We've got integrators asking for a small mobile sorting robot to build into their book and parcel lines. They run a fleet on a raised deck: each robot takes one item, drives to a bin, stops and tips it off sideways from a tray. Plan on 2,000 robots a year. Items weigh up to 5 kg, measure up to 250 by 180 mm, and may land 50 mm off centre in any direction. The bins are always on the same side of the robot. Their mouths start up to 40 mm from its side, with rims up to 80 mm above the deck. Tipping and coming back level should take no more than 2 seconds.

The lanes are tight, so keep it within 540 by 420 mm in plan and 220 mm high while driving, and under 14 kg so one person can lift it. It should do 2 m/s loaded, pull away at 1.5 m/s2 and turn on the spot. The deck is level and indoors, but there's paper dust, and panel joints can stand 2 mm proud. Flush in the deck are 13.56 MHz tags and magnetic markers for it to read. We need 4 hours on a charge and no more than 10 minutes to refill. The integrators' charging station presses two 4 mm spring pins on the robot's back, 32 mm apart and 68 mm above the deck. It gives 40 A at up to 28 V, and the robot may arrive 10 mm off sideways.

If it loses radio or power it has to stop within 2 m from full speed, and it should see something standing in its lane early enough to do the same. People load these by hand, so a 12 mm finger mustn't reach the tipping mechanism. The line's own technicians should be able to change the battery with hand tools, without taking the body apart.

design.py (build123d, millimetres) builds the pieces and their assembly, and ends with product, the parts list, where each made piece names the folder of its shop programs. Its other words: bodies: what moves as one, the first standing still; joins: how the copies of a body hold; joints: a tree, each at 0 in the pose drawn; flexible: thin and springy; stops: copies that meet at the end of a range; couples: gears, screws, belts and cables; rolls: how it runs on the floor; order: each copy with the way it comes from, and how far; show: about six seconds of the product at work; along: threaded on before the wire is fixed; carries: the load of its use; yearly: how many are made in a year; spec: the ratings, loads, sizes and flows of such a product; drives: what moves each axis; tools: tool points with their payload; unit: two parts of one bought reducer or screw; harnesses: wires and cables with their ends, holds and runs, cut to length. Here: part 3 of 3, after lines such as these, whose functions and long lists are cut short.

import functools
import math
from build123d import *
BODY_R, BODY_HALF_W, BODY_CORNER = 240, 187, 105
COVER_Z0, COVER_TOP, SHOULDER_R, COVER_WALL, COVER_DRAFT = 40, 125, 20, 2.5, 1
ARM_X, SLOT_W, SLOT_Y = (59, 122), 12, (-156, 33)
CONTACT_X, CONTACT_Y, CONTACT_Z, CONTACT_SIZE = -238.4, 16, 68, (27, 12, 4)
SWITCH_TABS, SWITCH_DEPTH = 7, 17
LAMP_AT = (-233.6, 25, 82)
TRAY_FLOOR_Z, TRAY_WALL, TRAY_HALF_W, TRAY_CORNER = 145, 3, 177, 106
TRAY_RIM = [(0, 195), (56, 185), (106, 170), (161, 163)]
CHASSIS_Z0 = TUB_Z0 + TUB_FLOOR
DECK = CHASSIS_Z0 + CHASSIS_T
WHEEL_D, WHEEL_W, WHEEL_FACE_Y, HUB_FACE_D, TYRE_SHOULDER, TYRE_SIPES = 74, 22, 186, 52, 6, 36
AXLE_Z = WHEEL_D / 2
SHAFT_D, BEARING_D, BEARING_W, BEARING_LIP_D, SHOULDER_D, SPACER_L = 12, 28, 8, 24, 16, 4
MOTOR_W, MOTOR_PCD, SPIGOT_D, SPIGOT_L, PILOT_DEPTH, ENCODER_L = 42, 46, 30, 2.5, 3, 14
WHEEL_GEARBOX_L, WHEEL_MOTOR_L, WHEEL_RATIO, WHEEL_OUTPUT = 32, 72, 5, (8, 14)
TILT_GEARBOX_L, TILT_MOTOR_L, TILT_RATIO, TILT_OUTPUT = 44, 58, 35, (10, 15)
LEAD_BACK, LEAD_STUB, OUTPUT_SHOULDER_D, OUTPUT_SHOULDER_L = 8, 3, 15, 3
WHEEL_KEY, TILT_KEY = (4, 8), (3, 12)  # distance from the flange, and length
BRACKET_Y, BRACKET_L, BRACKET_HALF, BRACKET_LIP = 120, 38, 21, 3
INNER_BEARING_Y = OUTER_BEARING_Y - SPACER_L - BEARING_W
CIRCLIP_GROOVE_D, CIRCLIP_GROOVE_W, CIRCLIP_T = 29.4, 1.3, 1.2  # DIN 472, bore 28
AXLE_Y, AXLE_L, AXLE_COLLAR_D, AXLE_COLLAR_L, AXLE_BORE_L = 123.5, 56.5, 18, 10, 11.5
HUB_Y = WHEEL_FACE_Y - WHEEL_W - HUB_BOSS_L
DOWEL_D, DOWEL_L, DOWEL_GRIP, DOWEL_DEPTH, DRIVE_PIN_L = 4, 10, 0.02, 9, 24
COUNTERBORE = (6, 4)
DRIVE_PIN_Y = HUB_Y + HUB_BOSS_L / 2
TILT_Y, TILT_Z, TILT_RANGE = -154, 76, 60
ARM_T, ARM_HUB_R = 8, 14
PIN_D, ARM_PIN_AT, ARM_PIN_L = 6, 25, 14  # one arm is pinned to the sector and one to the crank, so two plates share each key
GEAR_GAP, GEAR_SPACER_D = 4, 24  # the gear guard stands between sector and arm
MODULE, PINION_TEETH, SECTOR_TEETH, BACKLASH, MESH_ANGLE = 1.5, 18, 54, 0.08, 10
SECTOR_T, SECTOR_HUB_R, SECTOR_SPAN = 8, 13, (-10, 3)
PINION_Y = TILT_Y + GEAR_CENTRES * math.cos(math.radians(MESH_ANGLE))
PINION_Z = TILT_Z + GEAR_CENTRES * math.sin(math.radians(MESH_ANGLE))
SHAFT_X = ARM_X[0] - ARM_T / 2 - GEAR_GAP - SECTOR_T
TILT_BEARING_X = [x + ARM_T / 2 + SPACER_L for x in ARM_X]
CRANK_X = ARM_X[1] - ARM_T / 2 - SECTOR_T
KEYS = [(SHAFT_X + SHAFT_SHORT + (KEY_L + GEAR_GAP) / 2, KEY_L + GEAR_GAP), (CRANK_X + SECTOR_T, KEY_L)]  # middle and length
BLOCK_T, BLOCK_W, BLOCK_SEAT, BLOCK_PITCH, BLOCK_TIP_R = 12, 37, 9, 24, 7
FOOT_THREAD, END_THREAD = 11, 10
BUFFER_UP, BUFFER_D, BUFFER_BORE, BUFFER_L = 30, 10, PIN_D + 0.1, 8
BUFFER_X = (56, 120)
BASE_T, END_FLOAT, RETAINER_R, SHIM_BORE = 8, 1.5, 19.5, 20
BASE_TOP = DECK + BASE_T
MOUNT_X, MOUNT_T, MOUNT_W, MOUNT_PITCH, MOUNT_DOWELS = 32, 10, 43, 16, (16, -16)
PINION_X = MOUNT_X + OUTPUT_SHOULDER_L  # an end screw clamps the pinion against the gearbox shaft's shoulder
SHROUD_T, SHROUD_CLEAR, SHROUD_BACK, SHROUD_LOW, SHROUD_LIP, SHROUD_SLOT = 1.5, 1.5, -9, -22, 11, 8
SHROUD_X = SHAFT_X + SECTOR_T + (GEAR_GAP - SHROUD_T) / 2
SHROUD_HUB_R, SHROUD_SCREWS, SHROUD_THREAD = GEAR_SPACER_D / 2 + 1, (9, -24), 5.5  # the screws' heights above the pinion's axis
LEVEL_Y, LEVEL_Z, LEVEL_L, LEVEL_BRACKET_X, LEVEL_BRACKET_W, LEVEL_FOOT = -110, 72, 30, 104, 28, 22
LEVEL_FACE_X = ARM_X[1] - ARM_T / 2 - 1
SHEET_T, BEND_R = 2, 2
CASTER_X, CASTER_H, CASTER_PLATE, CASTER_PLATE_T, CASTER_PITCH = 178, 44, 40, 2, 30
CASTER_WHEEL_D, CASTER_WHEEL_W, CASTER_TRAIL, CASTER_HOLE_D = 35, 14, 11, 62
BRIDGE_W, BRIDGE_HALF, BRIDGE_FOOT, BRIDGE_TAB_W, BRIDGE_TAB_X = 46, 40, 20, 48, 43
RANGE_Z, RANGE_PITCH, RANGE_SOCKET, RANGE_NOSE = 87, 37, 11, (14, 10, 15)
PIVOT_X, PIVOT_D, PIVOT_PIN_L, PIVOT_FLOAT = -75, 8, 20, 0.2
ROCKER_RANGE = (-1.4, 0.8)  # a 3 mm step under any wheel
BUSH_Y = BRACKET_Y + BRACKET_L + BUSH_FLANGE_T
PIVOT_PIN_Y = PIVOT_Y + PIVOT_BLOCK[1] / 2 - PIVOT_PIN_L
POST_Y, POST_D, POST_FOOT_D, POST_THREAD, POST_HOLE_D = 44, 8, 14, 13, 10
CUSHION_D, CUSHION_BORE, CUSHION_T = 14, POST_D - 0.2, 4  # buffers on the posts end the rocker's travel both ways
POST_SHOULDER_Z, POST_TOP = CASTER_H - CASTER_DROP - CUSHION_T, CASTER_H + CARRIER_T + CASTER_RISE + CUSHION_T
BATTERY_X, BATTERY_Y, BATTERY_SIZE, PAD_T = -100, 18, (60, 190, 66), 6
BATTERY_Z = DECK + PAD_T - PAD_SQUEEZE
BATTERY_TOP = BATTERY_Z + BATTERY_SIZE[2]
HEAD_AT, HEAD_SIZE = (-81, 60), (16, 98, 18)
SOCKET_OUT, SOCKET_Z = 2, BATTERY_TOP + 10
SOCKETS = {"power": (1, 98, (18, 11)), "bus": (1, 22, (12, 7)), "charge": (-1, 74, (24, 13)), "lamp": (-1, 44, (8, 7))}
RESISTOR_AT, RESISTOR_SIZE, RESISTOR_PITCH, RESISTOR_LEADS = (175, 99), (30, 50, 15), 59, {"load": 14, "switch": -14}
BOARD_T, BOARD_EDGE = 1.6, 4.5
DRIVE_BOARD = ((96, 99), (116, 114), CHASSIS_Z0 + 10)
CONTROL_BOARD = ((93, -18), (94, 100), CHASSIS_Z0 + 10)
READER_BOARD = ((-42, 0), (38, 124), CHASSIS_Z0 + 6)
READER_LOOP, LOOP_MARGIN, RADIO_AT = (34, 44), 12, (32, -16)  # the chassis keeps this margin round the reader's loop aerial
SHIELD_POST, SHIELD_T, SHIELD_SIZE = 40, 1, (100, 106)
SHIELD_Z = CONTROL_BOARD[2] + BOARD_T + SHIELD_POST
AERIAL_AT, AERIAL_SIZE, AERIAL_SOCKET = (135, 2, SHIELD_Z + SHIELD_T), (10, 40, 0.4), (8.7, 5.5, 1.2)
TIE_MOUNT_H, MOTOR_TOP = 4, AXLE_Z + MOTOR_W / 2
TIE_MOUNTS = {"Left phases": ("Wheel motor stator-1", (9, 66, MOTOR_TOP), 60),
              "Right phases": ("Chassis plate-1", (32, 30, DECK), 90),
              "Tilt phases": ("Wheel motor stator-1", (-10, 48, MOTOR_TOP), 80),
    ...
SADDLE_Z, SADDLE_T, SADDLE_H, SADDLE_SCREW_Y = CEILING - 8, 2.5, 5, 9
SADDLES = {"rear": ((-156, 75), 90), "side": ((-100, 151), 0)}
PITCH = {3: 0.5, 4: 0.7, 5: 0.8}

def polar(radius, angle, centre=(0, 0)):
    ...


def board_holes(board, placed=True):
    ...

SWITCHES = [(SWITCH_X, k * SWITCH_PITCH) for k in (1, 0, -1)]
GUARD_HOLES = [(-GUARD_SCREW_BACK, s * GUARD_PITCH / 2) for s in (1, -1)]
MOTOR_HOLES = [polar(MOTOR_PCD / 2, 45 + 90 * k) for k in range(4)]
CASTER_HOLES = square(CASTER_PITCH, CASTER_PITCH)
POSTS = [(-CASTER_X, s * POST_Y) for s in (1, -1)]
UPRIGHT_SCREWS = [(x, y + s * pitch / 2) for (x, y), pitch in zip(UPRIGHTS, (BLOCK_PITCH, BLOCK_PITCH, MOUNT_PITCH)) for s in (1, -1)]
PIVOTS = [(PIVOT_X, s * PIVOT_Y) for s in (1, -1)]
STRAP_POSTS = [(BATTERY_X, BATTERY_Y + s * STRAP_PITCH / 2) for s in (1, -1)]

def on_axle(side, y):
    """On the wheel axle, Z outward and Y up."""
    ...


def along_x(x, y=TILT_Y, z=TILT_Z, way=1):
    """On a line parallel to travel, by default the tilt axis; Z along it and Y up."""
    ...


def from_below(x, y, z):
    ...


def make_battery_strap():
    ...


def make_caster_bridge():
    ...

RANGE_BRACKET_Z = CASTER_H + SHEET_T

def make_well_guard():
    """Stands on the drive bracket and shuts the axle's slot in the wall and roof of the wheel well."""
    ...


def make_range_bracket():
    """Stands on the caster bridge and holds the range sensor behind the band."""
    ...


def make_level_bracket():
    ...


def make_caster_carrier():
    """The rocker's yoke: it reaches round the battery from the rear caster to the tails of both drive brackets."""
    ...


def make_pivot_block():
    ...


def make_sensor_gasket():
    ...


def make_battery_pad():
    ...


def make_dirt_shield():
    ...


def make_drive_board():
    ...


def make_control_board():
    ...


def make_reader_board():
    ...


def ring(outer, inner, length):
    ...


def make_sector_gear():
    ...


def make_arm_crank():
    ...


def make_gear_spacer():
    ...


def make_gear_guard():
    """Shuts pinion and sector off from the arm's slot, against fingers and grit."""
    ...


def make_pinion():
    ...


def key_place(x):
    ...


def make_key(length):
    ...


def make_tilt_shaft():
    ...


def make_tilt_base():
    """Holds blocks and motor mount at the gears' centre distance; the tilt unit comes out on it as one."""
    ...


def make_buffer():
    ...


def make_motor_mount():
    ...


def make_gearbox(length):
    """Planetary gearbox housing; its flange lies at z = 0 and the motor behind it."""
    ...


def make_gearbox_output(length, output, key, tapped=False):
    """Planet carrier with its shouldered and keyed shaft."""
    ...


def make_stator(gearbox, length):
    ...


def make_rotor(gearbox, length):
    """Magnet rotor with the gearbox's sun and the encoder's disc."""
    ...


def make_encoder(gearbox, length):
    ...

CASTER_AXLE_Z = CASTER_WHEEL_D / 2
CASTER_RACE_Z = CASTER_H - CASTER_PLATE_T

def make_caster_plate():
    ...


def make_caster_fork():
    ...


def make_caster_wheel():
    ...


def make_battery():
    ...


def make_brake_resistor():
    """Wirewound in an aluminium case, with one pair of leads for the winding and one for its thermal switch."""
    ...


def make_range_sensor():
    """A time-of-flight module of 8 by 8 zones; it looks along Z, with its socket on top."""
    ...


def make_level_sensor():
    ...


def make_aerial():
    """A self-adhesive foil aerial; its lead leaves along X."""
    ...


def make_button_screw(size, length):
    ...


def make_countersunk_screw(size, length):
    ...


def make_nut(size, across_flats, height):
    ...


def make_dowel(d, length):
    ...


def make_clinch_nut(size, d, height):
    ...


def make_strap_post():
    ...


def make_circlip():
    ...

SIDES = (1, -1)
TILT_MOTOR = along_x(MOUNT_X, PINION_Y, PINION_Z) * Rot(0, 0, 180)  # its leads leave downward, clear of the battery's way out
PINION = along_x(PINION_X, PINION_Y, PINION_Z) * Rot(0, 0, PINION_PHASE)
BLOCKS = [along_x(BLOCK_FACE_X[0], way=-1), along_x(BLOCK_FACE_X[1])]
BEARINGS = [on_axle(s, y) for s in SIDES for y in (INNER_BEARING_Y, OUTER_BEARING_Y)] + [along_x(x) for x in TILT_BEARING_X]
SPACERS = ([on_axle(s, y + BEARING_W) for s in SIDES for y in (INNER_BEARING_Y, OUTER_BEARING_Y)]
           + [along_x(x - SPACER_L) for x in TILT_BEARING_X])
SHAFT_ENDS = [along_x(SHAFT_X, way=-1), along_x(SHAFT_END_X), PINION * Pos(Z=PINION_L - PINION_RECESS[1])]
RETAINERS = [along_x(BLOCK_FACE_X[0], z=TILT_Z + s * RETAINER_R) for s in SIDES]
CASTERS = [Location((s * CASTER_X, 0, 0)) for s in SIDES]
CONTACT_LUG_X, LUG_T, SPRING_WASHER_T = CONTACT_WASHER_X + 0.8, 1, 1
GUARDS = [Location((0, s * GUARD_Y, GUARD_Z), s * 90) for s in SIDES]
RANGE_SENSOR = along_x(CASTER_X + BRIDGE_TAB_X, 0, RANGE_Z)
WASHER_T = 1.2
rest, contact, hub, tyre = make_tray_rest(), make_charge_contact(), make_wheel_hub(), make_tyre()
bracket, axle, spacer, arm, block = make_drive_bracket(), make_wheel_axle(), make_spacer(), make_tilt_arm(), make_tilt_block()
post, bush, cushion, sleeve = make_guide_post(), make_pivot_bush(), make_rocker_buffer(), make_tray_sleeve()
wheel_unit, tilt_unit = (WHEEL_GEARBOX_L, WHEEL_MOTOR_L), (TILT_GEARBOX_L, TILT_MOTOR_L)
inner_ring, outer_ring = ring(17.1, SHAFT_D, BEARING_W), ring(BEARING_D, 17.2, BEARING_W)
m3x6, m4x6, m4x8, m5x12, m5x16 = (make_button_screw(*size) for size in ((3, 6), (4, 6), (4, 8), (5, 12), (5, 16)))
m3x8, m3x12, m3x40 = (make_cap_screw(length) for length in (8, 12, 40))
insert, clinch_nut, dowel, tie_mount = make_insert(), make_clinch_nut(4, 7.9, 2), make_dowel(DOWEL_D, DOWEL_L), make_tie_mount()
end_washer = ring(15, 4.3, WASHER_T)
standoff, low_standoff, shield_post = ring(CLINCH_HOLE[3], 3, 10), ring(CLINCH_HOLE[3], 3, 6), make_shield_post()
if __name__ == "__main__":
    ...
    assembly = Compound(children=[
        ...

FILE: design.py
        *[Pos(X=PIVOT_X) * on_axle(s, BUSH_Y) * bush for s in SIDES],  # Pivot bush
        *[Location((x, y, DECK)) * make_pivot_block() for x, y in PIVOTS],  # Pivot block
        *[Pos(X=PIVOT_X) * on_axle(s, PIVOT_PIN_Y) * make_dowel(PIVOT_D, PIVOT_PIN_L) for s in SIDES],  # Pivot pin

        *[place * make_well_guard() for place in GUARDS],  # Well guard
        *[place * Pos(x, y, SHEET_T) * m3x8 for place in GUARDS for x, y in GUARD_HOLES],  # Guard screw
        *[on_axle(s, BRACKET_Y) * make_gearbox(WHEEL_GEARBOX_L) for s in SIDES],  # Wheel gearbox
        *[on_axle(s, BRACKET_Y) * make_gearbox_output(WHEEL_GEARBOX_L, WHEEL_OUTPUT, WHEEL_KEY) for s in SIDES],  # Wheel gearbox output
        *[on_axle(s, BRACKET_Y) * make_stator(*wheel_unit) for s in SIDES],  # Wheel motor stator
        *[on_axle(s, BRACKET_Y) * make_rotor(*wheel_unit) for s in SIDES],  # Wheel motor rotor
        *[on_axle(s, BRACKET_Y) * make_encoder(*wheel_unit) for s in SIDES],  # Wheel encoder
        *[on_axle(s, BRACKET_Y + BRACKET_L - COUNTERBORE[1]) * Pos(x, y) * m3x40 for s in SIDES for x, y in MOTOR_HOLES],  # Gearbox screw
        *[place * inner_ring for place in BEARINGS],  # Bearing inner ring
        *[place * outer_ring for place in BEARINGS],  # Bearing outer ring
        *[place * spacer for place in SPACERS],  # Spacer
        *[on_axle(s, INNER_BEARING_Y - CIRCLIP_T - 0.05) * make_circlip() for s in SIDES],  # Circlip
        *[on_axle(s, AXLE_Y) * axle for s in SIDES],  # Wheel axle
        *[along_x(-DRIVE_PIN_L / 2, s * DRIVE_PIN_Y, AXLE_Z) * make_dowel(DOWEL_D, DRIVE_PIN_L) for s in SIDES],  # Drive pin
        *[on_axle(s, HUB_Y) * hub for s in SIDES],  # Wheel hub
        *[on_axle(s, HUB_Y) * tyre for s in SIDES],  # Tyre
        *[on_axle(s, WHEEL_FACE_Y) * make_countersunk_screw(4, 12) for s in SIDES],  # Wheel screw
        Location((0, 0, DECK)) * make_tilt_base(),  # Tilt base-1
        *[from_below(x, y, DECK) * m5x16 for x, y in UPRIGHT_SCREWS],  # Upright screw
        *[place * block for place in BLOCKS],  # Tilt block
        along_x(TILT_BEARING_X[0] + BEARING_W) * ring(BEARING_D - 0.1, SHIM_BORE, BLOCK_SEAT - BEARING_W),  # Shim ring-1
        *[place * end_washer for place in RETAINERS],  # Retainer washer
        *[place * Pos(Z=WASHER_T) * m4x8 for place in RETAINERS],  # Retainer screw
        *[along_x(x, z=TILT_Z + BUFFER_UP) * make_dowel(PIN_D, BLOCK_T + BUFFER_L) for x in BUFFER_X],  # Stop pin
        *[along_x(x, z=TILT_Z + BUFFER_UP) * make_buffer() for x in BUFFER_X],  # Buffer
        along_x(SHAFT_X) * make_tilt_shaft(),  # Tilt shaft-1
        along_x(SHAFT_X) * key_place(KEYS[0][0]) * make_key(KEYS[0][1]),  # Sector key-1
        along_x(SHAFT_X) * key_place(KEYS[1][0]) * make_key(KEYS[1][1]),  # Key-1
        *[along_x(x - ARM_T / 2) * arm for x in ARM_X],  # Tilt arm
        along_x(SHAFT_X) * make_sector_gear(),  # Sector gear-1
        along_x(CRANK_X) * make_arm_crank(),  # Arm crank-1
        along_x(SHAFT_X + SECTOR_T) * make_gear_spacer(),  # Gear spacer-1
        along_x(SHAFT_X + SECTOR_T - ARM_PIN_L / 2, TILT_Y + ARM_PIN_AT) * make_dowel(PIN_D, ARM_PIN_L + GEAR_GAP),  # Sector pin-1
        along_x(CRANK_X + SECTOR_T - ARM_PIN_L / 2, TILT_Y + ARM_PIN_AT) * make_dowel(PIN_D, ARM_PIN_L),  # Arm pin-1
        along_x(SHROUD_X) * make_gear_guard(),  # Gear guard-1
        *[Location((MOUNT_X + MOUNT_T / 2, PINION_Y + MOUNT_W / 2 + SHROUD_T, PINION_Z + up), (-90, 0, 0)) * m3x6
          for up in SHROUD_SCREWS],  # Gear guard screw
        *[place * end_washer for place in SHAFT_ENDS],  # Shaft washer
        *[place * Pos(Z=WASHER_T) * m4x8 for place in SHAFT_ENDS],  # Shaft screw
        along_x(MOUNT_X, PINION_Y, PINION_Z) * make_motor_mount(),  # Motor mount-1
        TILT_MOTOR * make_gearbox(TILT_GEARBOX_L),  # Tilt gearbox-1
        PINION * Pos(Z=MOUNT_X - PINION_X) * make_gearbox_output(TILT_GEARBOX_L, TILT_OUTPUT, TILT_KEY, tapped=True),  # Tilt gearbox output-1
        TILT_MOTOR * make_stator(*tilt_unit),  # Tilt motor stator-1
        TILT_MOTOR * make_rotor(*tilt_unit),  # Tilt motor rotor-1
        TILT_MOTOR * make_encoder(*tilt_unit),  # Tilt encoder-1
        *[TILT_MOTOR * Pos(x, y, MOUNT_T - COUNTERBORE[1]) * m3x12 for x, y in MOTOR_HOLES],  # Mount screw
        PINION * make_pinion(),  # Pinion-1
        Location((LEVEL_BRACKET_X, LEVEL_Y, BASE_TOP)) * make_level_bracket(),  # Level bracket-1
        along_x(LEVEL_FACE_X, LEVEL_Y, LEVEL_Z) * make_level_sensor(),  # Level sensor-1
        *[along_x(LEVEL_BRACKET_X + step, LEVEL_Y, LEVEL_Z) * make_nut(8, 13, 4) for step in (0, -SHEET_T - 4)],  # Sensor nut
        *[place * make_caster_plate() for place in CASTERS],  # Caster plate
        *[place * make_caster_fork() for place in CASTERS],  # Caster fork
        *[place * make_caster_wheel() for place in CASTERS],  # Caster wheel
        *[CASTERS[0] * from_below(x, y, CASTER_RACE_Z) * m4x8 for x, y in CASTER_HOLES],  # Caster screw
        *[CASTERS[1] * from_below(x, y, CASTER_RACE_Z) * make_button_screw(4, 10) for x, y in CASTER_HOLES],  # Carrier screw
        Location((CASTER_X, 0, DECK)) * make_caster_bridge(),  # Caster bridge-1
        Location((CASTER_X, 0, RANGE_BRACKET_Z)) * make_range_bracket(),  # Range bracket-1
        *[Location((CASTER_X + x, y, RANGE_BRACKET_Z + SHEET_T)) * clinch_nut for x, y in CASTER_HOLES],  # Clinch nut
        *[RANGE_SENSOR * from_below(s * RANGE_PITCH / 2, 0, -SHEET_T) * make_clinch_nut(3, 6.3, 1.5) for s in SIDES],  # Small clinch nut
        RANGE_SENSOR * make_range_sensor(),  # Range sensor-1
        RANGE_SENSOR * Pos(Z=RANGE_NOSE[2]) * make_sensor_gasket(),  # Sensor gasket-1
        *[RANGE_SENSOR * Pos(s * RANGE_PITCH / 2, 0, 1.5) * m3x6 for s in SIDES],  # Sensor screw
        Location((0, 0, CASTER_H)) * make_caster_carrier(),  # Caster carrier-1
        *[Location((x, y, DECK)) * post for x, y in POSTS],  # Guide post
        *[Location((x, y, z)) * cushion for z in (POST_SHOULDER_Z, POST_TOP - CUSHION_T) for x, y in POSTS],  # Rocker buffer
        *[Location((x, y, POST_TOP)) * end_washer for x, y in POSTS],  # Post washer
        *[Location((x, y, POST_TOP + WASHER_T)) * m4x8 for x, y in POSTS],  # Post screw
        Location((BATTERY_X, BATTERY_Y, DECK)) * make_battery_pad(),  # Battery pad-1
        Location((BATTERY_X, BATTERY_Y, BATTERY_Z)) * make_battery(),  # Battery-1
        *[Location((x, y, DECK)) * make_strap_post() for x, y in STRAP_POSTS],  # Strap post
        Location((BATTERY_X, BATTERY_Y, BATTERY_TOP)) * make_battery_strap(),  # Battery strap-1
        *[Location((x, y, BATTERY_TOP + SHEET_T)) * m5x12 for x, y in STRAP_POSTS],  # Strap screw
        Location((*RESISTOR_AT, DECK)) * make_brake_resistor(),  # Brake resistor-1
        *[Location((x, y, CHASSIS_Z0)) * standoff for b in (DRIVE_BOARD, CONTROL_BOARD) for x, y in board_holes(b)],  # Standoff
        *[Location((x, y, CHASSIS_Z0)) * low_standoff for x, y in board_holes(READER_BOARD)],  # Low standoff
        Location((*DRIVE_BOARD[0], DRIVE_BOARD[2])) * make_drive_board(),  # Drive board-1
        Location((*CONTROL_BOARD[0], CONTROL_BOARD[2])) * make_control_board(),  # Control board-1
        Location((*READER_BOARD[0], READER_BOARD[2])) * make_reader_board(),  # Reader board-1
        *[Location((x, y, b[2] + BOARD_T)) * m3x6 for b in (DRIVE_BOARD, READER_BOARD) for x, y in board_holes(b)],  # Board screw
        *[Location((x, y, SHIELD_Z - SHIELD_POST)) * shield_post for x, y in board_holes(CONTROL_BOARD)],  # Shield post
        Location((*CONTROL_BOARD[0], SHIELD_Z)) * make_dirt_shield(),  # Dirt shield-1
        *[Location((x, y, SHIELD_Z + SHIELD_T)) * m3x6 for x, y in board_holes(CONTROL_BOARD)],  # Board screw
        Location(AERIAL_AT) * make_aerial(),  # Aerial-1
        *[Location(at, angle) * tie_mount for _, at, angle in TIE_MOUNTS.values()],  # Tie mount
    ])


# ---------------------------------------------------------------- wiring

def phase_nets(axis):
    return [f"{axis}_{phase}" for phase in "UVW"]


def feedback_nets(axis):
    return ["+5V", "GND", *(f"{axis}_{signal}" for signal in ("H1", "H2", "H3", "A", "B", "Z"))]


LINK_NETS = ["+5V", "GND", *(f"{axis}_{phase}_AMPS" for axis in "RLT" for phase in "UW"),
             *(f"{axis}_{signal}" for axis in "RTL" for signal in ("EN", "W_PWM", "V_PWM", "U_PWM")),
             "MODE", "VM_VOLTS", "ENABLE_IN", "PRECHARGE", "RELAY", "+24V_SW"]
SWITCH_NETS = ["FEED", "+24V_SW", "+24V_SW", "ENABLE_SW", "MODE", "GND"]
BRAKE_NETS, CUT_OUT_NETS = ["GND", "BRAKE"], ["ENABLE_SW", "ENABLE"]
READER_NETS = ["+3V3", "GND", "TAG_RX", "TAG_TX", "MAG1", "MAG2", "MAG3", "MAG4"]
LEVEL_NETS, RANGE_NETS, BUS_NETS = ["+24V_SW", "GND", "LEVEL"], ["+5V", "GND", "RANGE_RX", "RANGE_TX"], ["+5V", "CANH", "CANL", "GND"]

SIGNAL_COLOURS = ("red", "black", "yellow", "green", "blue", "white", "orange", "brown")


def on_board(board, ref):
    return {"board": f"{board} board-1", "ref": ref}


def on_battery(socket, plug):
    side, y, _ = SOCKETS[socket]
    return {"on": "Battery-1", "by": plug, "at": [HEAD_AT[0] + side * (HEAD_SIZE[0] / 2 + SOCKET_OUT), y, SOCKET_Z], "out": [side, 0, 0], "row": [0, 1, 0]}


def on_resistor(pair):
    x, y = RESISTOR_AT
    return {"on": "Brake resistor-1", "by": "lead", "at": [x, y + RESISTOR_LEADS[pair], DECK + RESISTOR_SIZE[2] + LEAD_STUB], "out": [0, 0, 1]}


def motor_lead(copy, motor, back):
    mouth = motor * Location((0, MOTOR_W / 2 + LEAD_STUB, -back), (-90, 0, 0))
    return {"on": copy, "by": "lead", "at": list(mouth.position), "out": list(mouth.z_axis.direction)}


def tie(name, bundle):
    _, (x, y, z), angle = TIE_MOUNTS[name]
    return {"tie": f"Tie mount-{list(TIE_MOUNTS).index(name) + 1}", "at": [x, y, z + TIE_MOUNT_H + bundle / 2], "along": [*polar(1, angle), 0]}


def lead(name, start, end, bundle, via, wires, cover="braid"):
    """A harness from end a to end b, pin for pin; wires are (net, size and colour, amps)."""
    return {"name": name, "after": "Strap screw-1", "ends": {"a": start, "b": end}, "holds": {"t": tie(name, bundle)} if "t" in via else {},
            "runs": [{"via": ["a", *via, "b"], "cover": cover}],
            "wires": [[net, f"a.{k}", f"b.{k}", size, amps] for k, (net, size, amps) in enumerate(wires, 1)]}


def signals(nets):
    return [(net, f"AWG28 {colour}", 0.1) for net, colour in zip(nets, SIGNAL_COLOURS)]


def motor_leads(name, colour, copies, motor, length, refs, phase_via, feedback_via):
    phases = [(net, f"AWG18 silicone {core}", 4.5) for net, core in zip(phase_nets(name[0]), ("yellow", "green", "blue"))]
    keyed, braid = {"keyed": "each motor has its own colour of braid and a label, and all three have the same pin order"}, f"{colour} braid"
    return [lead(f"{name} phases", motor_lead(copies[0], motor, length - LEAD_BACK), on_board("Drive", refs[0]) | keyed, 5.6, phase_via,
                 phases, braid),
            lead(f"{name} feedback", motor_lead(copies[1], motor, length + ENCODER_L / 2), on_board("Control", refs[1]) | keyed, 3.8, feedback_via,
                 signals(feedback_nets(name[0])), braid)]


def switch_tab(k, tab):
    x, y = SWITCHES[k]
    return {"on": SWITCH_COPIES[k], "by": "spade 4.8", "at": [x + tab * SWITCH_TABS, y, COVER_TOP - SWITCH_DEPTH + 5], "out": [0, 0, -1]}


SWITCH_COPIES = ("Red switch-1", "Red switch-2", "Black switch-1")
# Each lead: its switch, its tab, its length and where it runs
SWITCH_LEADS = {"feed": (0, -1, 90, "rear"), "power": (0, 0, 85, "rear"), "lamp1": (0, 1, 44, "splice"),
                "armed": (1, -1, 110, "rear"), "enable": (1, 0, 105, "rear"), "lamp2": (1, 1, 55, "splice"),
                "mode": (2, -0.5, 130, "rear"), "common": (2, 0.5, 80, "splice")}
WHEEL_UNIT_L = WHEEL_GEARBOX_L + WHEEL_MOTOR_L
RADIO = Vector(*CONTROL_BOARD[0], CONTROL_BOARD[2] + BOARD_T) + RADIO_AT
UNDER_COVER = SADDLE_Z - SADDLE_H - 2.8

# Rails
#   BAT, +24V   battery, 23 V nominal and 28 V full, through the 20 A fuse on the drive board (harness Supply)
#   VM          +24V through the 30 A stop relay K1 to the three bridges: 4.5 A a motor, and 20 A for under a second with both wheels
#               at their peak; it never tips while it runs. Braking feeds the battery; above 31 V a chopper feeds the brake resistor
#   BRAKE       1.8 ohm and 50 W on the chassis, at J7 (harness Brake); a stop gives it 50 J. The chopper has its own 5 A time-lag fuse, which
#               the 13 to 16 A through a shorted transistor blow within seconds; the relays' way to the resistor does not pass that fuse
#   +24V_SW     +24V through a 1 A fuse and the power switch; it feeds the 5 V regulator and the level sensor
#   ENABLE      +24V_SW through the enable switch and the brake resistor's thermal switch at J8 (harness Brake cut-out); it feeds both relay
#               coils and the 12 V regulator, so a hot resistor is cut off from the battery, and the controller sees it
#   +12V        0.1 A for the gate drivers and, through +3V3_SENSE, the six phase current amplifiers and their limits
#   +5V         1 A for control board, encoders and range sensor;  +3V3  0.6 A for controller, radio and reader
#   CHARGE      40 A from the contacts to the battery's charge port, which stays dead until the robot is docked (harness Charge)
# Left, right and tilt motor: bridges at J2, J3 and J4 of the drive board; Hall sensors and encoders at J2, J3 and J4 of the control board.
# Reader, level sensor, range sensor and battery bus: J5 to J8 of the control board, each with a plug that fits no other socket there.
# The three switches: J6 of the drive board. Aerial: the U.FL socket on the radio module itself.
# Stop circuit: power switch, enable switch and the controller's outputs lie in series with the coils of K1 and K2, and the switches also cut
# the gate drivers. Dropped, the relays lay VM on the 1.8 ohm brake resistor, and all three motors brake through the bridges' diodes without
# any supply. The controller reads ENABLE and VM; only on a new start message does it precharge VM through K2 and then close K1.
# There are no holding brakes and no bumper: the deck is level and the fleet's server keeps the robots apart.
harnesses = [
    *motor_leads("Left", "blue", ("Wheel motor stator-1", "Wheel encoder-1"), on_axle(1, BRACKET_Y), WHEEL_UNIT_L, ("J2", "J2"),
                 [59, [0, 40, 78], "t", 75, [34, 96, 64]], [90, [12, 9, 74], [34, 10, 54], [50, 11, 48]]),
    *motor_leads("Right", "green", ("Wheel motor stator-2", "Wheel encoder-2"), on_axle(-1, BRACKET_Y), WHEEL_UNIT_L, ("J3", "J3"),
                 [122, [15, -24, 78], [31, -20, 52], [32, 2, 35], "t", 80, [32, 56, 42], [38, 66, 56]],
                 [90, [12, -9, 74], [34, -9, 56], [50, -9, 48]]),
    *motor_leads("Tilt", "orange", ("Tilt motor stator-1", "Tilt encoder-1"), TILT_MOTOR, TILT_GEARBOX_L + TILT_MOTOR_L, ("J4", "J4"),
                 [185, [-57, -82, 42], [-50, -45, 56], [-32, 0, 70], "t", 132, [5, 100, 68], [32, 122, 64]],
                 [130, [-66, -92, 33], [-42, -78, 40], [-30, -63, 62], "t", 75, [46, -52, 48]]),
    lead("Supply", on_battery("power", "XT60"), on_board("Drive", "J1"), 9.2, [100, "t", 135, [55, 143, 78], [90, 149, 80]],
         [("GND", "AWG12 silicone black", 20), ("BAT", "AWG12 silicone red", 20)], "twisted"),
    lead("Battery bus", on_battery("bus", "JST PH 4"), on_board("Control", "J8"), 2.4, [100, [-25, 32, 88], "t", 95, [45, 39, 56], [70, 34, 52]],
         signals(BUS_NETS), "twisted"),
    lead("Reader", on_board("Reader", "J1"), on_board("Control", "J5"), 3.8,
         [75, [-34, -40, 58], "t", 75, [47, -33, 48]], signals(READER_NETS), "grey braid"),
    lead("Level", {"on": "Level sensor-1", "by": "lead", "at": [LEVEL_FACE_X - LEVEL_L, LEVEL_Y, LEVEL_Z], "out": [-1, 0, 0]},
         on_board("Control", "J6"), 2.8, [65, [72, -110, 52], "t", 42, [75, -70, 42]], signals(LEVEL_NETS), "sleeve"),
    lead("Range", {"on": "Range sensor-1", "by": "JST GH 4", "at": [CASTER_X + BRIDGE_TAB_X + 3, 0, RANGE_Z + RANGE_SOCKET], "out": [0, 0, 1],
                   "row": [0, 1, 0]},
         on_board("Control", "J7"), 2, [95, [211, 0, 110], [197, 0, 75], "t", 55], signals(RANGE_NETS), "twisted"),
    lead("Lamp", {"on": "Charge lamp-1", "by": "solder", "at": [LAMP_AT[0] + 4, *LAMP_AT[1:]], "out": [1, 0, 0], "row": [0, 1, 0], "pitch": 2.5},
         on_battery("lamp", "JST PH 2"), 2, [140, [-195, 30, 80], [-150, 38, 90]], signals(["LAMP+", "LAMP-"]), "twisted"),
    lead("Brake", on_resistor("load"), on_board("Drive", "J7"), 5.8, [75, [163, 104, 66]],
         [(net, "AWG16 silicone white", 5) for net in BRAKE_NETS], "twisted"),
    lead("Brake cut-out", on_resistor("switch"), on_board("Drive", "J8"), 2.8, [70, [162, 76, 56]],
         [(net, "AWG24 PTFE yellow", 0.3) for net in CUT_OUT_NETS], "twisted"),
    {"name": "Link", "after": "Strap screw-1",
     "ends": {"a": on_board("Drive", "J5") | {"exit": [0, -1, 0]}, "b": on_board("Control", "J1") | {"exit": [0, 1, 0]}},
     "runs": [["a", 23, "b"]],
     "cables": [{"kind": f"ribbon {len(LINK_NETS)}-way", "from": "a", "to": "b",
                 "cores": [[net, str(k), str(k), "grey", 0.6 if k < 3 else 0.05] for k, net in enumerate(LINK_NETS, 1)]}]},
    {"name": "Charge", "after": "Strap screw-1",
     "ends": {"pack": on_battery("charge", "XT90"),
              **{end: {"on": f"Contact screw-{k}", "by": "ring M4", "at": [CONTACT_LUG_X, side * CONTACT_Y, CONTACT_Z], "out": [0, 0, -1],
                       "row": [1, 0, 0]} for k, end, side in ((1, "plus", 1), (2, "minus", -1))}},
     "holds": {"t": tie("Charge", 10)},
     "runs": [["plus", 86, "t"], ["minus", 119, [-222, 10, 26], "t"], ["t", 148, [-192, 108, 46], [-172, 100, 78], [-140, 80, 92], "pack"]],
     "wires": [["CHARGE", "plus.1", "pack.2", "6 mm2 silicone red", 40], ["GND", "minus.1", "pack.1", "6 mm2 silicone black", 40]]},
    {"name": "Aerial", "after": "Aerial-1",
     "ends": {"a": {"on": "Aerial-1", "by": "lead", "at": list(Vector(AERIAL_AT) + (AERIAL_SIZE[0] / 2, 0, 1.1)), "out": [1, 0, 0]},
              "b": {"on": "Control board-1", "by": "U.FL", "at": list(RADIO + AERIAL_SOCKET), "out": [0, 0, 1], "exit": [1, 0, 0]}},
     "runs": [["a", 110, [165, -14, 46], "b"]], "cables": [{"kind": "coax", "d": 1.13, "from": "a", "to": "b", "amps": 0.05}]},
    {"name": "Cover", "after": "Black switch-1",
     "ends": {"plug": on_board("Drive", "J6") | {"after": "@cover"},
              "splice": {"by": "splice", "at": [-160, 30, UNDER_COVER - 6], "along": [0.4, 1, 0.2]},
              **{end: switch_tab(k, tab) for end, (k, tab, _, _) in SWITCH_LEADS.items()}},
     "holds": {name: {"tie": f"Tie saddle-{k}", "at": [*at, UNDER_COVER], "along": [*polar(1, angle), 0]}
               for k, (name, (at, angle)) in enumerate(SADDLES.items(), 1)},
     # The last stretch has a service loop, so that the cover stands on edge beside the tub while it is plugged in.
     "runs": [*[[end, length, to] for end, (_, _, length, to) in SWITCH_LEADS.items()], ["splice", 50, "rear"],
              {"via": ["rear", 110, "side", 350, [-45, 145, 106], [-15, 100, 104], [25, 70, 104], [68, 92, 102], [71, 140, 82], "plug"],
               "cover": "braid"}],
     "wires": [*[[net, f"{end}.1", f"plug.{k}", f"AWG22 {colour}", 0.5] for k, (net, end, colour) in enumerate(zip(
                   SWITCH_NETS, ("feed", "power", "armed", "enable", "mode", "splice"), ("red", "orange", "orange", "yellow", "white", "black")), 1)],
               *[["GND", f"{end}.1", "splice.1", "AWG22 black", 0.02] for end in ("lamp1", "lamp2", "common")]]},
]


# ---------------------------------------------------------------- product

def copies(name, first, last=None):
    return [f"{name}-{k}" for k in range(first, (last or first) + 1)]


def made(name, material, finish):
    return {name: {"folder": name.lower().replace(" ", "_"), "material": material, "finish": finish}}


def thread(male, d, start, end, pitch=None):
    return {"male": male, "d": d, "pitch": pitch or PITCH[d], "from": list(start), "to": list(end)}


def gearmotor(prefix, name, grams, tapped_end=None):
    parts = (("gearbox", "steel"), ("gearbox output", "steel"), ("motor stator", "black paint"), ("motor rotor", "steel"),
             ("encoder", "black plastic"))
    pieces = {f"{prefix} {part}": {"bought": name, "finish": finish, "grams": g} for (part, finish), g in zip(parts, grams)}
    pieces[f"{prefix} gearbox"]["threads"] = [thread(False, 3, (x, y, 0), (x, y, -9)) for x, y in MOTOR_HOLES]
    if tapped_end:
        pieces[f"{prefix} gearbox output"]["threads"] = [thread(False, 4, (0, 0, tapped_end), (0, 0, tapped_end - END_THREAD))]
    return pieces


def gearmotor_copies(prefix, k):
    return [f"{prefix} {part}-{k}" for part in ("gearbox", "gearbox output", "motor stator", "motor rotor", "encoder")]


def bearing(k):
    return [f"Bearing inner ring-{k}", f"Bearing outer ring-{k}"]


def caster(k):
    return [f"Caster {part}-{k}" for part in ("plate", "fork", "wheel")]


def tie_mounts(on_chassis):
    return [f"Tie mount-{k}" for k, (seat, _, _) in enumerate(TIE_MOUNTS.values(), 1) if (seat == "Chassis plate-1") == on_chassis]


def put(names, way=None, travel=30):
    names = [names] if isinstance(names, str) else names
    return {"put": names, "from": list(way), "travel": travel} if way else {"put": names}


def hinge(name, on, at, axis, **more):
    return {"name": name, "type": "hinge", "on": on, "moves": name, "at": list(at), "axis": list(axis), **more}


ABOVE, BELOW, AHEAD, BEHIND = (0, 0, 1), (0, 0, -1), (1, 0, 0), (-1, 0, 0)


def drive_unit_steps(k, side):
    inside, outside = (0, -side, 0), (0, side, 0)
    # The tyre is injected round its hub
    return [{"group": f"wheel {k}", "steps": [put(f"Wheel hub-{k}"), {"put": [f"Tyre-{k}"], "in_place": "poured"}]},
            {"group": f"axle {k}", "steps": [
                put(f"Wheel axle-{k}"), put(bearing(2 * k - 1), outside, 50), put(f"Spacer-{2 * k - 1}", outside, 50), put(bearing(2 * k), outside, 50)]},
            {"group": f"drive {k}", "steps": [
                put(f"Drive bracket-{k}"), put(copies("Dowel", 2 * k - 1, 2 * k), ABOVE), put(f"Pivot bush-{k}", outside),
                put(f"@axle {k}", inside, 65), put(f"Circlip-{k}", inside), put(gearmotor_copies("Wheel", k), inside),
                put(copies("Gearbox screw", 4 * k - 3, 4 * k), outside, 70), put(f"Spacer-{2 * k}", outside), put(f"Drive pin-{k}", AHEAD, 50),
                put(f"Well guard-{k}", ABOVE), put(copies("Guard screw", 2 * k - 1, 2 * k), ABOVE)]},
            {"group": f"pivot {k}", "steps": [put(f"Pivot block-{k}"), put(f"Pivot pin-{k}", outside), put(f"Dowel-{8 + k}", BELOW)]}]


YELLOW, DARK = "#f0c019 plastic", "#23262d plastic"
WHEEL_UNIT = "brushless servo motor 24 V 80 W 3200 rpm with Hall sensors, 1000-line encoder and planetary gearbox 5:1, keyed shaft"
TILT_UNIT = "brushless servo motor 24 V 60 W 3200 rpm with Hall sensors, 1000-line encoder and planetary gearbox 35:1, keyed and tapped shaft"
WHEEL_PARTS = ("Wheel hub", "Tyre", "Wheel axle", "Wheel screw", "Drive pin", "Wheel gearbox output")
DRIVE_COPIES = [copy for part in ("Drive bracket", "Well guard", "Circlip", "Pivot bush", "Wheel gearbox", "Wheel motor stator", "Wheel encoder")
                for copy in copies(part, 1, 2)]
CASTER = "swivel caster 35 mm, polyurethane wheel, ball bearings, 25 kg"
STANDARD = {
    "Gearbox screw": "ISO4762 M3x40", "Mount screw": "ISO4762 M3x12", "Guard screw": "ISO4762 M3x8", "Hatch screw": "ISO10642 M3x8",
    "Chassis screw": "ISO7380 M4x10", "Caster screw": "ISO7380 M4x8", "Shaft screw": "ISO7380 M4x8", "Deck screw": "ISO7380 M4x6",
    "Upright screw": "ISO7380 M5x16", "Carrier screw": "ISO7380 M4x10", "Arm pin": "ISO2338 6x14", "Stop pin": "ISO2338 6x20",
    "Foot screw": "ISO7380 M5x12", "Post screw": "ISO7380 M4x8", "Board screw": "ISO7380 M3x6", "Sensor screw": "ISO7380 M3x6",
    "Saddle screw": "TAPPING 2.9x9.5", "O-ring": "ORING 6x1.5", "Sensor nut": "ISO4035 M8x1", "Dowel": "ISO2338 4x10", "Drive pin": "ISO2338 4x24",
    "Insert": "INSERT M3x6", "Clinch nut": "CLINCH M4", "Standoff": "STANDOFF M3x10", "Low standoff": "STANDOFF M3x6",
    "Tail screw": "ISO7380 M5x20", "Strap screw": "ISO7380 M5x12", "Retainer screw": "ISO7380 M4x8", "Gear guard screw": "ISO7380 M3x6",
    "Pivot pin": "ISO2338 8x20", "Sector pin": "ISO2338 6x18",
    "Small clinch nut": "CLINCH M3", "Bearing inner ring": "BEARING 6001", "Bearing outer ring": "BEARING 6001"}

product = {
    "name": "Tilt-tray sorting robot",
    "yearly": 2000,
    "pieces": {
        **made("Base tub", "PC-ABS", DARK), **made("Cover", "PC-ABS", YELLOW), **made("Tray", "ABS", YELLOW),
        **made("Sensor band", "PC", "#0c0c10 plastic"), **made("Tray rest", "PA6", "black plastic"),
        **made("Battery hatch", "PC-ABS", YELLOW), **made("Well guard", "steel DC01", "zinc steel"),
        **made("Wheel hub", "aluminium 6061-T6", "aluminium"), **made("Tyre", "TPU", "#2a2c31 rubber"),
        **made("Charge contact", "copper", "nickel"), **made("Chassis plate", "aluminium 5052-H32", "aluminium"),
        **made("Drive bracket", "aluminium 6061-T6", "aluminium"), **made("Tilt block", "aluminium 6061-T6", "aluminium"),
        **made("Motor mount", "aluminium 6061-T6", "aluminium"), **made("Tilt base", "aluminium 6061-T6", "aluminium"),
        **made("Tilt arm", "alloy steel 42CrMo4", "zinc steel"), **made("Arm crank", "steel C45", "blackened steel"),
        **made("Buffer", "TPU", "black rubber"), **made("Contact sleeve", "brass C360", "brass"),
        **made("Wheel axle", "steel C45", "blackened steel"), **made("Tilt shaft", "steel C45", "blackened steel"),
        **made("Sector gear", "alloy steel 42CrMo4", "blackened steel"), **made("Pinion", "steel C45", "blackened steel"),
        **made("Spacer", "stainless steel 303", "stainless steel"), **made("Guide post", "stainless steel 303", "stainless steel"),
        **made("Pivot block", "aluminium 6061-T6", "aluminium"), **made("Rocker buffer", "TPU", "black rubber"),
        **made("Tray fork", "aluminium 6061-T6", "aluminium"), **made("Tray sleeve", "stainless steel 303", "stainless steel"),
        **made("Gear guard", "steel DC01", "zinc steel"), **made("Gear spacer", "steel DC01", "zinc steel"),
        **made("Sensor gasket", "foam", "black foam"),
        **made("Caster carrier", "aluminium 6061-T6", "aluminium"), **made("Caster bridge", "steel DC01", "zinc steel"),
        **made("Range bracket", "steel DC01", "zinc steel"), **made("Level bracket", "steel DC01", "zinc steel"),
        **made("Battery strap", "steel DC01", "zinc steel"), **made("Battery pad", "foam", "black foam"), **made("Dirt shield", "PC", "clear"),
        **made("Drive board", "FR4", "green"), **made("Control board", "FR4", "green"), **made("Reader board", "FR4", "green"),
        **gearmotor("Wheel", WHEEL_UNIT, (170, 80, 400, 130, 30)), **gearmotor("Tilt", TILT_UNIT, (220, 140, 320, 100, 30), TILT_OUTPUT[1]),
        "Caster plate": {"bought": CASTER, "finish": "zinc steel", "grams": 35},
        "Caster fork": {"bought": CASTER, "finish": "zinc steel", "grams": 25},
        "Caster wheel": {"bought": CASTER, "finish": "grey plastic", "grams": 18},
        "Battery": {"bought": "lithium titanate battery pack 23 V 4.5 Ah with protection board, fuse, thermistor, switched charge port and CAN",
                    "finish": "#2f5fa8 plastic", "grams": 1700},
        "Range sensor": {"bought": "infrared time-of-flight range sensor module VL53L7CX, 8 x 8 zones over 60 degrees, to 3.5 m, UART, 5 V, -30 to 85 C",
                         "finish": "black plastic", "grams": 4},
        "Level sensor": {"bought": "inductive proximity sensor M8x1 x 30, range 2 mm, NPN, 10 to 30 V", "finish": "stainless steel", "grams": 12,
                         "threads": [thread(True, 8, (0, 0, -0.5), (0, 0, -LEVEL_L), 1)]},

        "Shield post": {"bought": "hexagon spacer M3 x 40, male-female", "finish": "brass", "material": "brass", "grams": 8,
                        "threads": [thread(True, 3, (0, 0, 0), (0, 0, -6)), thread(False, 3, (0, 0, SHIELD_POST), (0, 0, SHIELD_POST - 8))]},
        "Circlip": {"bought": "circlip DIN 472 28 x 1.2", "finish": "blackened steel", "material": "spring steel", "grams": 2, "flexible": True},
        "Key": {"bought": "parallel key DIN 6885 B 4x4x14", "finish": "steel", "material": "steel", "grams": 2},
        "Sector key": {"bought": "parallel key DIN 6885 B 4x4x18", "finish": "steel", "material": "steel", "grams": 2.3},
        "Shim ring": {"bought": "shim ring DIN 988 20 x 28 x 1", "finish": "steel", "material": "steel", "grams": 2.3},
        "Pivot bush": {"bought": "flanged plain bush 8 x 10 x 9.5, bronze lined with PTFE", "finish": "bronze", "material": "bronze", "grams": 3},
        "Strap post": {"bought": "hexagon spacer M5 x 70, female-female", "finish": "zinc steel", "material": "steel", "grams": 27,
                       "threads": [thread(False, 5, (0, 0, z), (0, 0, z + way * POST_THREAD)) for z, way in ((0, 1), (BATTERY_TOP - DECK, -1))]},
        "Brake resistor": {"bought": "aluminium-housed braking resistor 1.8 ohm 50 W, 500 W for 5 s, with a thermal switch that opens at 90 C",
                           "finish": "aluminium", "grams": 55},
        "Retainer washer": {"bought": "large washer 4.3 x 15 x 1.2", "finish": "zinc steel", "material": "steel", "grams": 1.5},
        "Shaft washer": {"bought": "large washer 4.3 x 15 x 1.2", "finish": "zinc steel", "material": "steel", "grams": 1.5},
        "Post washer": {"bought": "large washer 4.3 x 15 x 1.2", "finish": "zinc steel", "material": "steel", "grams": 1.5},
        "Aerial": {"bought": "self-adhesive foil antenna 2.4 GHz with U.FL lead", "finish": "black plastic", "grams": 1},
        "Tie mount": {"bought": "self-adhesive cable tie mount 12.5 x 12.5", "finish": "white plastic", "material": "PA6", "grams": 0.4},
        "Tie saddle": {"bought": "screw-on cable tie mount 17 x 8", "finish": "white plastic", "material": "PA6", "grams": 0.4},
        "Conical washer": {"bought": "conical spring washer DIN 6796 M4", "finish": "stainless steel", "material": "stainless spring steel 301",
                           "grams": 0.4},
        "Red switch": {"bought": "illuminated rocker switch KCD1, 24 V 6 A, three tabs", "finish": "#7c1410 plastic", "grams": 5},
        "Black switch": {"bought": "SWITCH rocker", "finish": "black plastic"},
        "Charge lamp": {"bought": "LED 5", "finish": "red plastic"},
        "Tray screw": {"bought": "ISO10642 M5x20", "finish": "blackened steel"},
        "Wheel screw": {"bought": "ISO10642 M4x12", "finish": "stainless steel"},
        "Cover screw": {"bought": "ISO4762 M3x8", "finish": "blackened steel"},
        "Rest screw": {"bought": "TAPPING 2.9x9.5", "finish": "blackened steel"},
        "Contact screw": {"bought": "ISO10642 M4x16", "finish": "nickel", "material": "brass"},
        "Contact washer": {"bought": "ISO7089 M4", "finish": "brass", "material": "brass"},
        "Contact nut": {"bought": "ISO4032 M4", "finish": "brass", "material": "brass"},
        **{name: {"bought": standard} for name, standard in STANDARD.items()}},
    "bodies": {
        "frame": ["Base tub-1"],
        **{f"{name} wheel": [f"{part}-{k}" for part in WHEEL_PARTS]
           + copies("Spacer", 2 * k - 1, 2 * k) + copies("Bearing inner ring", 2 * k - 1, 2 * k) for k, name in ((1, "left"), (2, "right"))},
        "left rotor": ["Wheel motor rotor-1"], "right rotor": ["Wheel motor rotor-2"],
        "tilt": ["Tray-1", "Tilt shaft-1", "Sector gear-1", "Arm crank-1", "Gear spacer-1", "Sector key-1", "Key-1", "Sector pin-1", "Arm pin-1",
                 "Tray fork-1", *copies("Tray sleeve", 1, 4), *copies("Tray screw", 1, 4), *copies("Tilt arm", 1, 2),
                 *copies("Spacer", 5, 6), *copies("Bearing inner ring", 5, 6), *copies("Shaft washer", 1, 2), *copies("Shaft screw", 1, 2)],
        "pinion": ["Pinion-1", "Shaft washer-3", "Shaft screw-3", "Tilt gearbox output-1"], "tilt rotor": ["Tilt motor rotor-1"],
        "suspension": ["Caster carrier-1", "Caster plate-2", *copies("Tail screw", 1, 8), *copies("Gearbox screw", 1, 8),
                       *[copy for part in ("Carrier screw", "Dowel", "Guard screw", "Bearing outer ring") for copy in copies(part, 1, 4)],
                       *DRIVE_COPIES, *[f"Tie mount-{k}" for k, (seat, _, _) in enumerate(TIE_MOUNTS.values(), 1) if seat in DRIVE_COPIES]],
        "front swivel": ["Caster fork-1"], "front caster": ["Caster wheel-1"], "rear swivel": ["Caster fork-2"], "rear caster": ["Caster wheel-2"]},
    # The inserts are melted in on their knurls, and pad, gasket, aerial and tie mounts are self-adhesive
    "joins": [
        ["Sensor band-1", "Cover-1", "glue"], ["Charge lamp-1", "Base tub-1", "glue"], ["Battery pad-1", "Chassis plate-1", "glue"],
        ["Aerial-1", "Dirt shield-1", "glue"], ["Sensor gasket-1", "Range sensor-1", "glue"],
        *[[name, "Tray fork-1", "press"] for name in copies("Tray sleeve", 1, 4)],
        *[[name, "Cover-1", "snap"] for name in ("Red switch-1", "Red switch-2", "Black switch-1")],
        *[[name, "Base tub-1", "press"] for name in copies("Insert", 1, 8)], *[[name, "Cover-1", "press"] for name in copies("Insert", 9, 12)],
        *[[name, "Chassis plate-1", "press"] for name in copies("Clinch nut", 1, 8) + copies("Standoff", 1, 9) + copies("Low standoff", 1, 4)],
        *[[name, "Range bracket-1", "press"] for name in copies("Clinch nut", 9, 12) + copies("Small clinch nut", 1, 2)],
        *[[f"Tie mount-{k}", seat, "glue"] for k, (seat, _, _) in enumerate(TIE_MOUNTS.values(), 1)],
        *[[f"Dowel-{k}", seat, "press"] for k, seat in enumerate(
            2 * ["Drive bracket-1"] + 2 * ["Drive bracket-2"] + ["Tilt block-1", "Tilt block-2"] + 2 * ["Motor mount-1"]
            + copies("Pivot block", 1, 2), 1)],
        *[[f"Bearing inner ring-{k}", shaft, "press"] for k, shaft in enumerate(
            2 * ["Wheel axle-1"] + 2 * ["Wheel axle-2"] + 2 * ["Tilt shaft-1"], 1)],
        ["Sector pin-1", "Sector gear-1", "press"], ["Sector pin-1", "Tilt arm-1", "press"],
        ["Arm pin-1", "Arm crank-1", "press"], ["Arm pin-1", "Tilt arm-2", "press"],
        *[join for k in (1, 2) for join in ([f"Tyre-{k}", f"Wheel hub-{k}", "overmould"], [f"Drive pin-{k}", f"Wheel axle-{k}", "press"],
                                            [f"Pivot pin-{k}", f"Pivot block-{k}", "press"], [f"Stop pin-{k}", f"Tilt block-{k}", "press"],
                                            [f"Buffer-{k}", f"Stop pin-{k}", "glue"], [f"Pivot bush-{k}", f"Drive bracket-{k}", "press"],
                                            *[[f"Rocker buffer-{n}", f"Guide post-{k}", "press"] for n in (k, k + 2)])]],
    "joints": [
        hinge("suspension", "frame", (PIVOT_X, 0, AXLE_Z), (0, 1, 0), range=list(ROCKER_RANGE), lifted=True),
        *[hinge(f"{name} {part}", "suspension", (0, side * y, AXLE_Z), (0, 1, 0)) for name, side in (("left", 1), ("right", -1))
          for part, y in (("wheel", WHEEL_FACE_Y - WHEEL_W / 2), ("rotor", BRACKET_Y - WHEEL_GEARBOX_L))],
        hinge("tilt", "frame", (sum(ARM_X) / 2, TILT_Y, TILT_Z), AHEAD, range=[0, TILT_RANGE]),
        hinge("pinion", "frame", (PINION_X, PINION_Y, PINION_Z), AHEAD),
        hinge("tilt rotor", "frame", (MOUNT_X - TILT_GEARBOX_L, PINION_Y, PINION_Z), AHEAD),
        hinge("front swivel", "frame", (CASTER_X, 0, CASTER_RACE_Z), ABOVE),
        hinge("rear swivel", "suspension", (-CASTER_X, 0, CASTER_RACE_Z), ABOVE),
        hinge("front caster", "front swivel", (CASTER_X - CASTER_TRAIL, 0, CASTER_AXLE_Z), (0, 1, 0)),
        hinge("rear caster", "rear swivel", (-CASTER_X - CASTER_TRAIL, 0, CASTER_AXLE_Z), (0, 1, 0))],
    # The tilt's range is the controller's; the arms meet the buffers 5 degrees beyond it.
    "stops": [{"joint": "tilt", "at": 0, "between": ["Tray-1", "Tray rest-4"]},
              {"joint": "suspension", "at": ROCKER_RANGE[0], "between": ["Caster carrier-1", "Rocker buffer-1"]},
              {"joint": "suspension", "at": ROCKER_RANGE[1], "between": ["Caster carrier-1", "Rocker buffer-3"]}],
    # Pinion and sector run in a tacky open-gear grease under their guard
    "couples": [
        *[{"follows": f"{name} rotor", "drive": f"{name} wheel", "ratio": WHEEL_RATIO, "unit": True,
           "between": [f"Wheel motor rotor-{k}", f"Wheel gearbox output-{k}"]} for k, name in ((1, "left"), (2, "right"))],
        {"follows": "pinion", "drive": "tilt", "ratio": -SECTOR_TEETH / PINION_TEETH, "between": ["Pinion-1", "Sector gear-1"]},
        {"follows": "tilt rotor", "drive": "pinion", "ratio": TILT_RATIO, "unit": True, "between": ["Tilt motor rotor-1", "Tilt gearbox output-1"]}],
    # Wheels: 0.24 N m x 5 x 0.96 and 640 rpm, which is 2.5 m/s. Tilt: 0.18 N m x 35 x 3 x 0.85; the driver's current limit sets the peaks.
    "drives": [*[{"joint": f"{name} wheel", "by": [f"Wheel motor stator-{k}", f"Wheel motor rotor-{k}"], "rated": 1.15, "peak": 2.5,
                  "speed": 3840, "brake": False} for k, name in ((1, "left"), (2, "right"))],
               {"joint": "tilt", "by": ["Tilt motor stator-1", "Tilt motor rotor-1"], "rated": 16, "peak": 20, "speed": 180, "brake": False}],
    "tools": [{"on": "Tray-1", "at": [0, 0, TRAY_FLOOR_Z], "payload_kg": 5}],
    "carries": [{"on": ["Tray-1"], "newtons": 50}],
    "rolls": {"along": [1, 0, 0], "wheels": [["left wheel", "Tyre-1"], ["right wheel", "Tyre-2"],
                                             ["front caster", "Caster wheel-1"], ["rear caster", "Caster wheel-2"]]},
    "harnesses": harnesses,
    "order": [
        *drive_unit_steps(1, 1), *drive_unit_steps(2, -1),
        *[{"group": f"block {k}", "steps": [put(f"Tilt block-{k}"), put(f"Stop pin-{k}", BEHIND), put(f"Buffer-{k}", BEHIND)]} for k in (1, 2)],
        {"group": "tilt shaft", "steps": [
            put("Tilt shaft-1"), put(bearing(5), BEHIND, 40), put("@block 1", BEHIND, 40), put("Shim ring-1", AHEAD, 70),
            put(copies("Retainer washer", 1, 2), AHEAD), put(copies("Retainer screw", 1, 2), AHEAD), put("Spacer-5", BEHIND),
            put(["Sector key-1", "Key-1"], (0, 1, 0)), *[put(f"{name}-1", BEHIND) for name in ("Tilt arm", "Gear spacer", "Sector gear", "Sector pin")],
            put("Shaft washer-1", BEHIND), put("Shaft screw-1", BEHIND),
            put("Arm crank-1", AHEAD, 40), put("Tilt arm-2", AHEAD), put("Arm pin-1", AHEAD),
            put("Spacer-6", AHEAD), put(bearing(6), AHEAD), put("@block 2", AHEAD), put("Shaft washer-2", AHEAD), put("Shaft screw-2", AHEAD)]},
        {"group": "tilt motor", "steps": [
            put("Motor mount-1"), put(gearmotor_copies("Tilt", 1), BEHIND, 40), put(copies("Mount screw", 1, 4), AHEAD, 40),
            put("Pinion-1", AHEAD), put("Shaft washer-3", AHEAD), put("Shaft screw-3", AHEAD)]},
        {"group": "level sensor", "steps": [
            put("Level bracket-1"), put("Level sensor-1", BEHIND, 45), put("Sensor nut-1", AHEAD), put("Sensor nut-2", BEHIND)]},
        {"group": "tilt unit", "steps": [
            put("Tilt base-1"), put("@tilt shaft", ABOVE), {"put": ["@tilt motor"], "path": [[0, *polar(8, MESH_ANGLE)], [0, 0, 130]]},
            put(copies("Dowel", 5, 8), BELOW), put(copies("Upright screw", 1, 6), BELOW),
            put("Gear guard-1", ABOVE, 90), put(copies("Gear guard screw", 1, 2), (0, 1, 0)),
            put("@level sensor", ABOVE, 130), put(copies("Deck screw", 7, 8), ABOVE, 20)]},
        {"group": "front caster", "steps": [
            put("Range bracket-1"), put(copies("Clinch nut", 9, 12), ABOVE, 55), put(copies("Small clinch nut", 1, 2), BEHIND),
            put("Range sensor-1", AHEAD), put(copies("Sensor screw", 1, 2), AHEAD), put("Sensor gasket-1", AHEAD),
            put("Caster bridge-1", BELOW), put(caster(1), BELOW, 40), put(copies("Caster screw", 1, 4), BELOW, 60)]},
        {"group": "rocker", "steps": [
            put("Caster carrier-1"), put(caster(2), BELOW), put(copies("Carrier screw", 1, 4), BELOW, 60),
            put("@drive 1", BELOW, 50), put(copies("Tail screw", 1, 4), ABOVE), put("@drive 2", BELOW, 80), put(copies("Tail screw", 5, 8), ABOVE),
            put("@pivot 1", (0, 1, 0)), put("@pivot 2", (0, -1, 0))]},
        {"group": "tray", "steps": [put("Tray fork-1"), put("Tray-1", ABOVE), put(copies("Tray sleeve", 1, 4), ABOVE)]},
        {"group": "tub", "steps": [put("Base tub-1"), put(copies("Insert", 1, 8), ABOVE), put("Charge lamp-1", AHEAD)]},
        {"group": "cover", "steps": [
            put("Cover-1"), {"put": ["Sensor band-1"], "path": [[-12, 0, 0], [0, 0, -80]]}, put(copies("Tray rest", 1, 4), ABOVE),
            put(copies("Insert", 9, 12), ABOVE), put(copies("Tie saddle", 1, 2), BELOW, 85), put(copies("Saddle screw", 1, 2), BELOW, 85),
            put(copies("Rest screw", 1, 8), ABOVE), put(["Red switch-1", "Red switch-2", "Black switch-1"], ABOVE, 40)]},
        put("Chassis plate-1"), put(copies("Clinch nut", 1, 8), ABOVE), put(copies("Standoff", 1, 9) + copies("Low standoff", 1, 4), BELOW),
        put(tie_mounts(True), ABOVE),
        put(copies("Strap post", 1, 2), ABOVE), put(copies("Guide post", 1, 2), ABOVE), put(copies("Foot screw", 9, 12), BELOW),
        put(copies("Rocker buffer", 1, 2), ABOVE), put("@rocker", ABOVE, 100), put(copies("Foot screw", 1, 4), BELOW),
        put(copies("Rocker buffer", 3, 4), ABOVE), put(copies("Post washer", 1, 2), ABOVE), put(copies("Post screw", 1, 2), ABOVE),
        put("@tilt unit", ABOVE, 80), put(copies("Foot screw", 5, 8), BELOW),
        put("@front caster", ABOVE, 140), put("Brake resistor-1", ABOVE), put(copies("Deck screw", 1, 6), ABOVE),
        put("@tub", BELOW, 100), put(copies("Chassis screw", 1, 8), BELOW),
        *[put(name, (0, side, 0), 40) for k, side in ((1, 1), (2, -1)) for name in (f"@wheel {k}", f"Wheel screw-{k}")],
        {"put": ["Control board-1"], "path": [[0, 0, 72], [0, 105, 0], [0, 0, 60]]},
        put(["Drive board-1", "Reader board-1"], ABOVE, 130), put(copies("Board screw", 1, 9), ABOVE),
        put(copies("Shield post", 1, 4), ABOVE), put(tie_mounts(False), ABOVE),
        *[put(copies(name, 1, 2), BEHIND) for name in ("Contact sleeve", "Charge contact", "Contact screw")],
        put(copies("O-ring", 1, 2), AHEAD, 12), put(copies("Contact washer", 1, 2), AHEAD, 12),
        put("Battery pad-1", ABOVE, 130), put("Battery-1", ABOVE, 130), put("Battery strap-1", ABOVE, 130), put(copies("Strap screw", 1, 2), ABOVE),
        put(copies("Conical washer", 1, 2), AHEAD, 10), put(copies("Contact nut", 1, 2), AHEAD, 10),
        {"put": ["Dirt shield-1"], "path": [[0, 0, 45], [0, 110, 0], [0, 0, 40]]}, put(copies("Board screw", 10, 13), ABOVE), put("Aerial-1", ABOVE),
        put("@cover", ABOVE, 110), put(copies("Cover screw", 1, 8), ABOVE, 70), put("Battery hatch-1", ABOVE), put(copies("Hatch screw", 1, 4), ABOVE),
        put("@tray", ABOVE), put(copies("Tray screw", 1, 4), ABOVE, 40)],
    "show": [{"move": {"roll": 500}, "seconds": 1.5}, {"move": {"tilt": TILT_RANGE}, "seconds": 1.2},
             {"move": {"tilt": 0}, "seconds": 1.2}, {"move": {"roll": 0}, "seconds": 2}],
    "spec": {"size": [2 * BODY_R, 2 * BODY_HALF_W, TRAY_RIM[0][1]], "grams": 11000, "volts": 23, "watts": 25, "run_hours": 4},
}
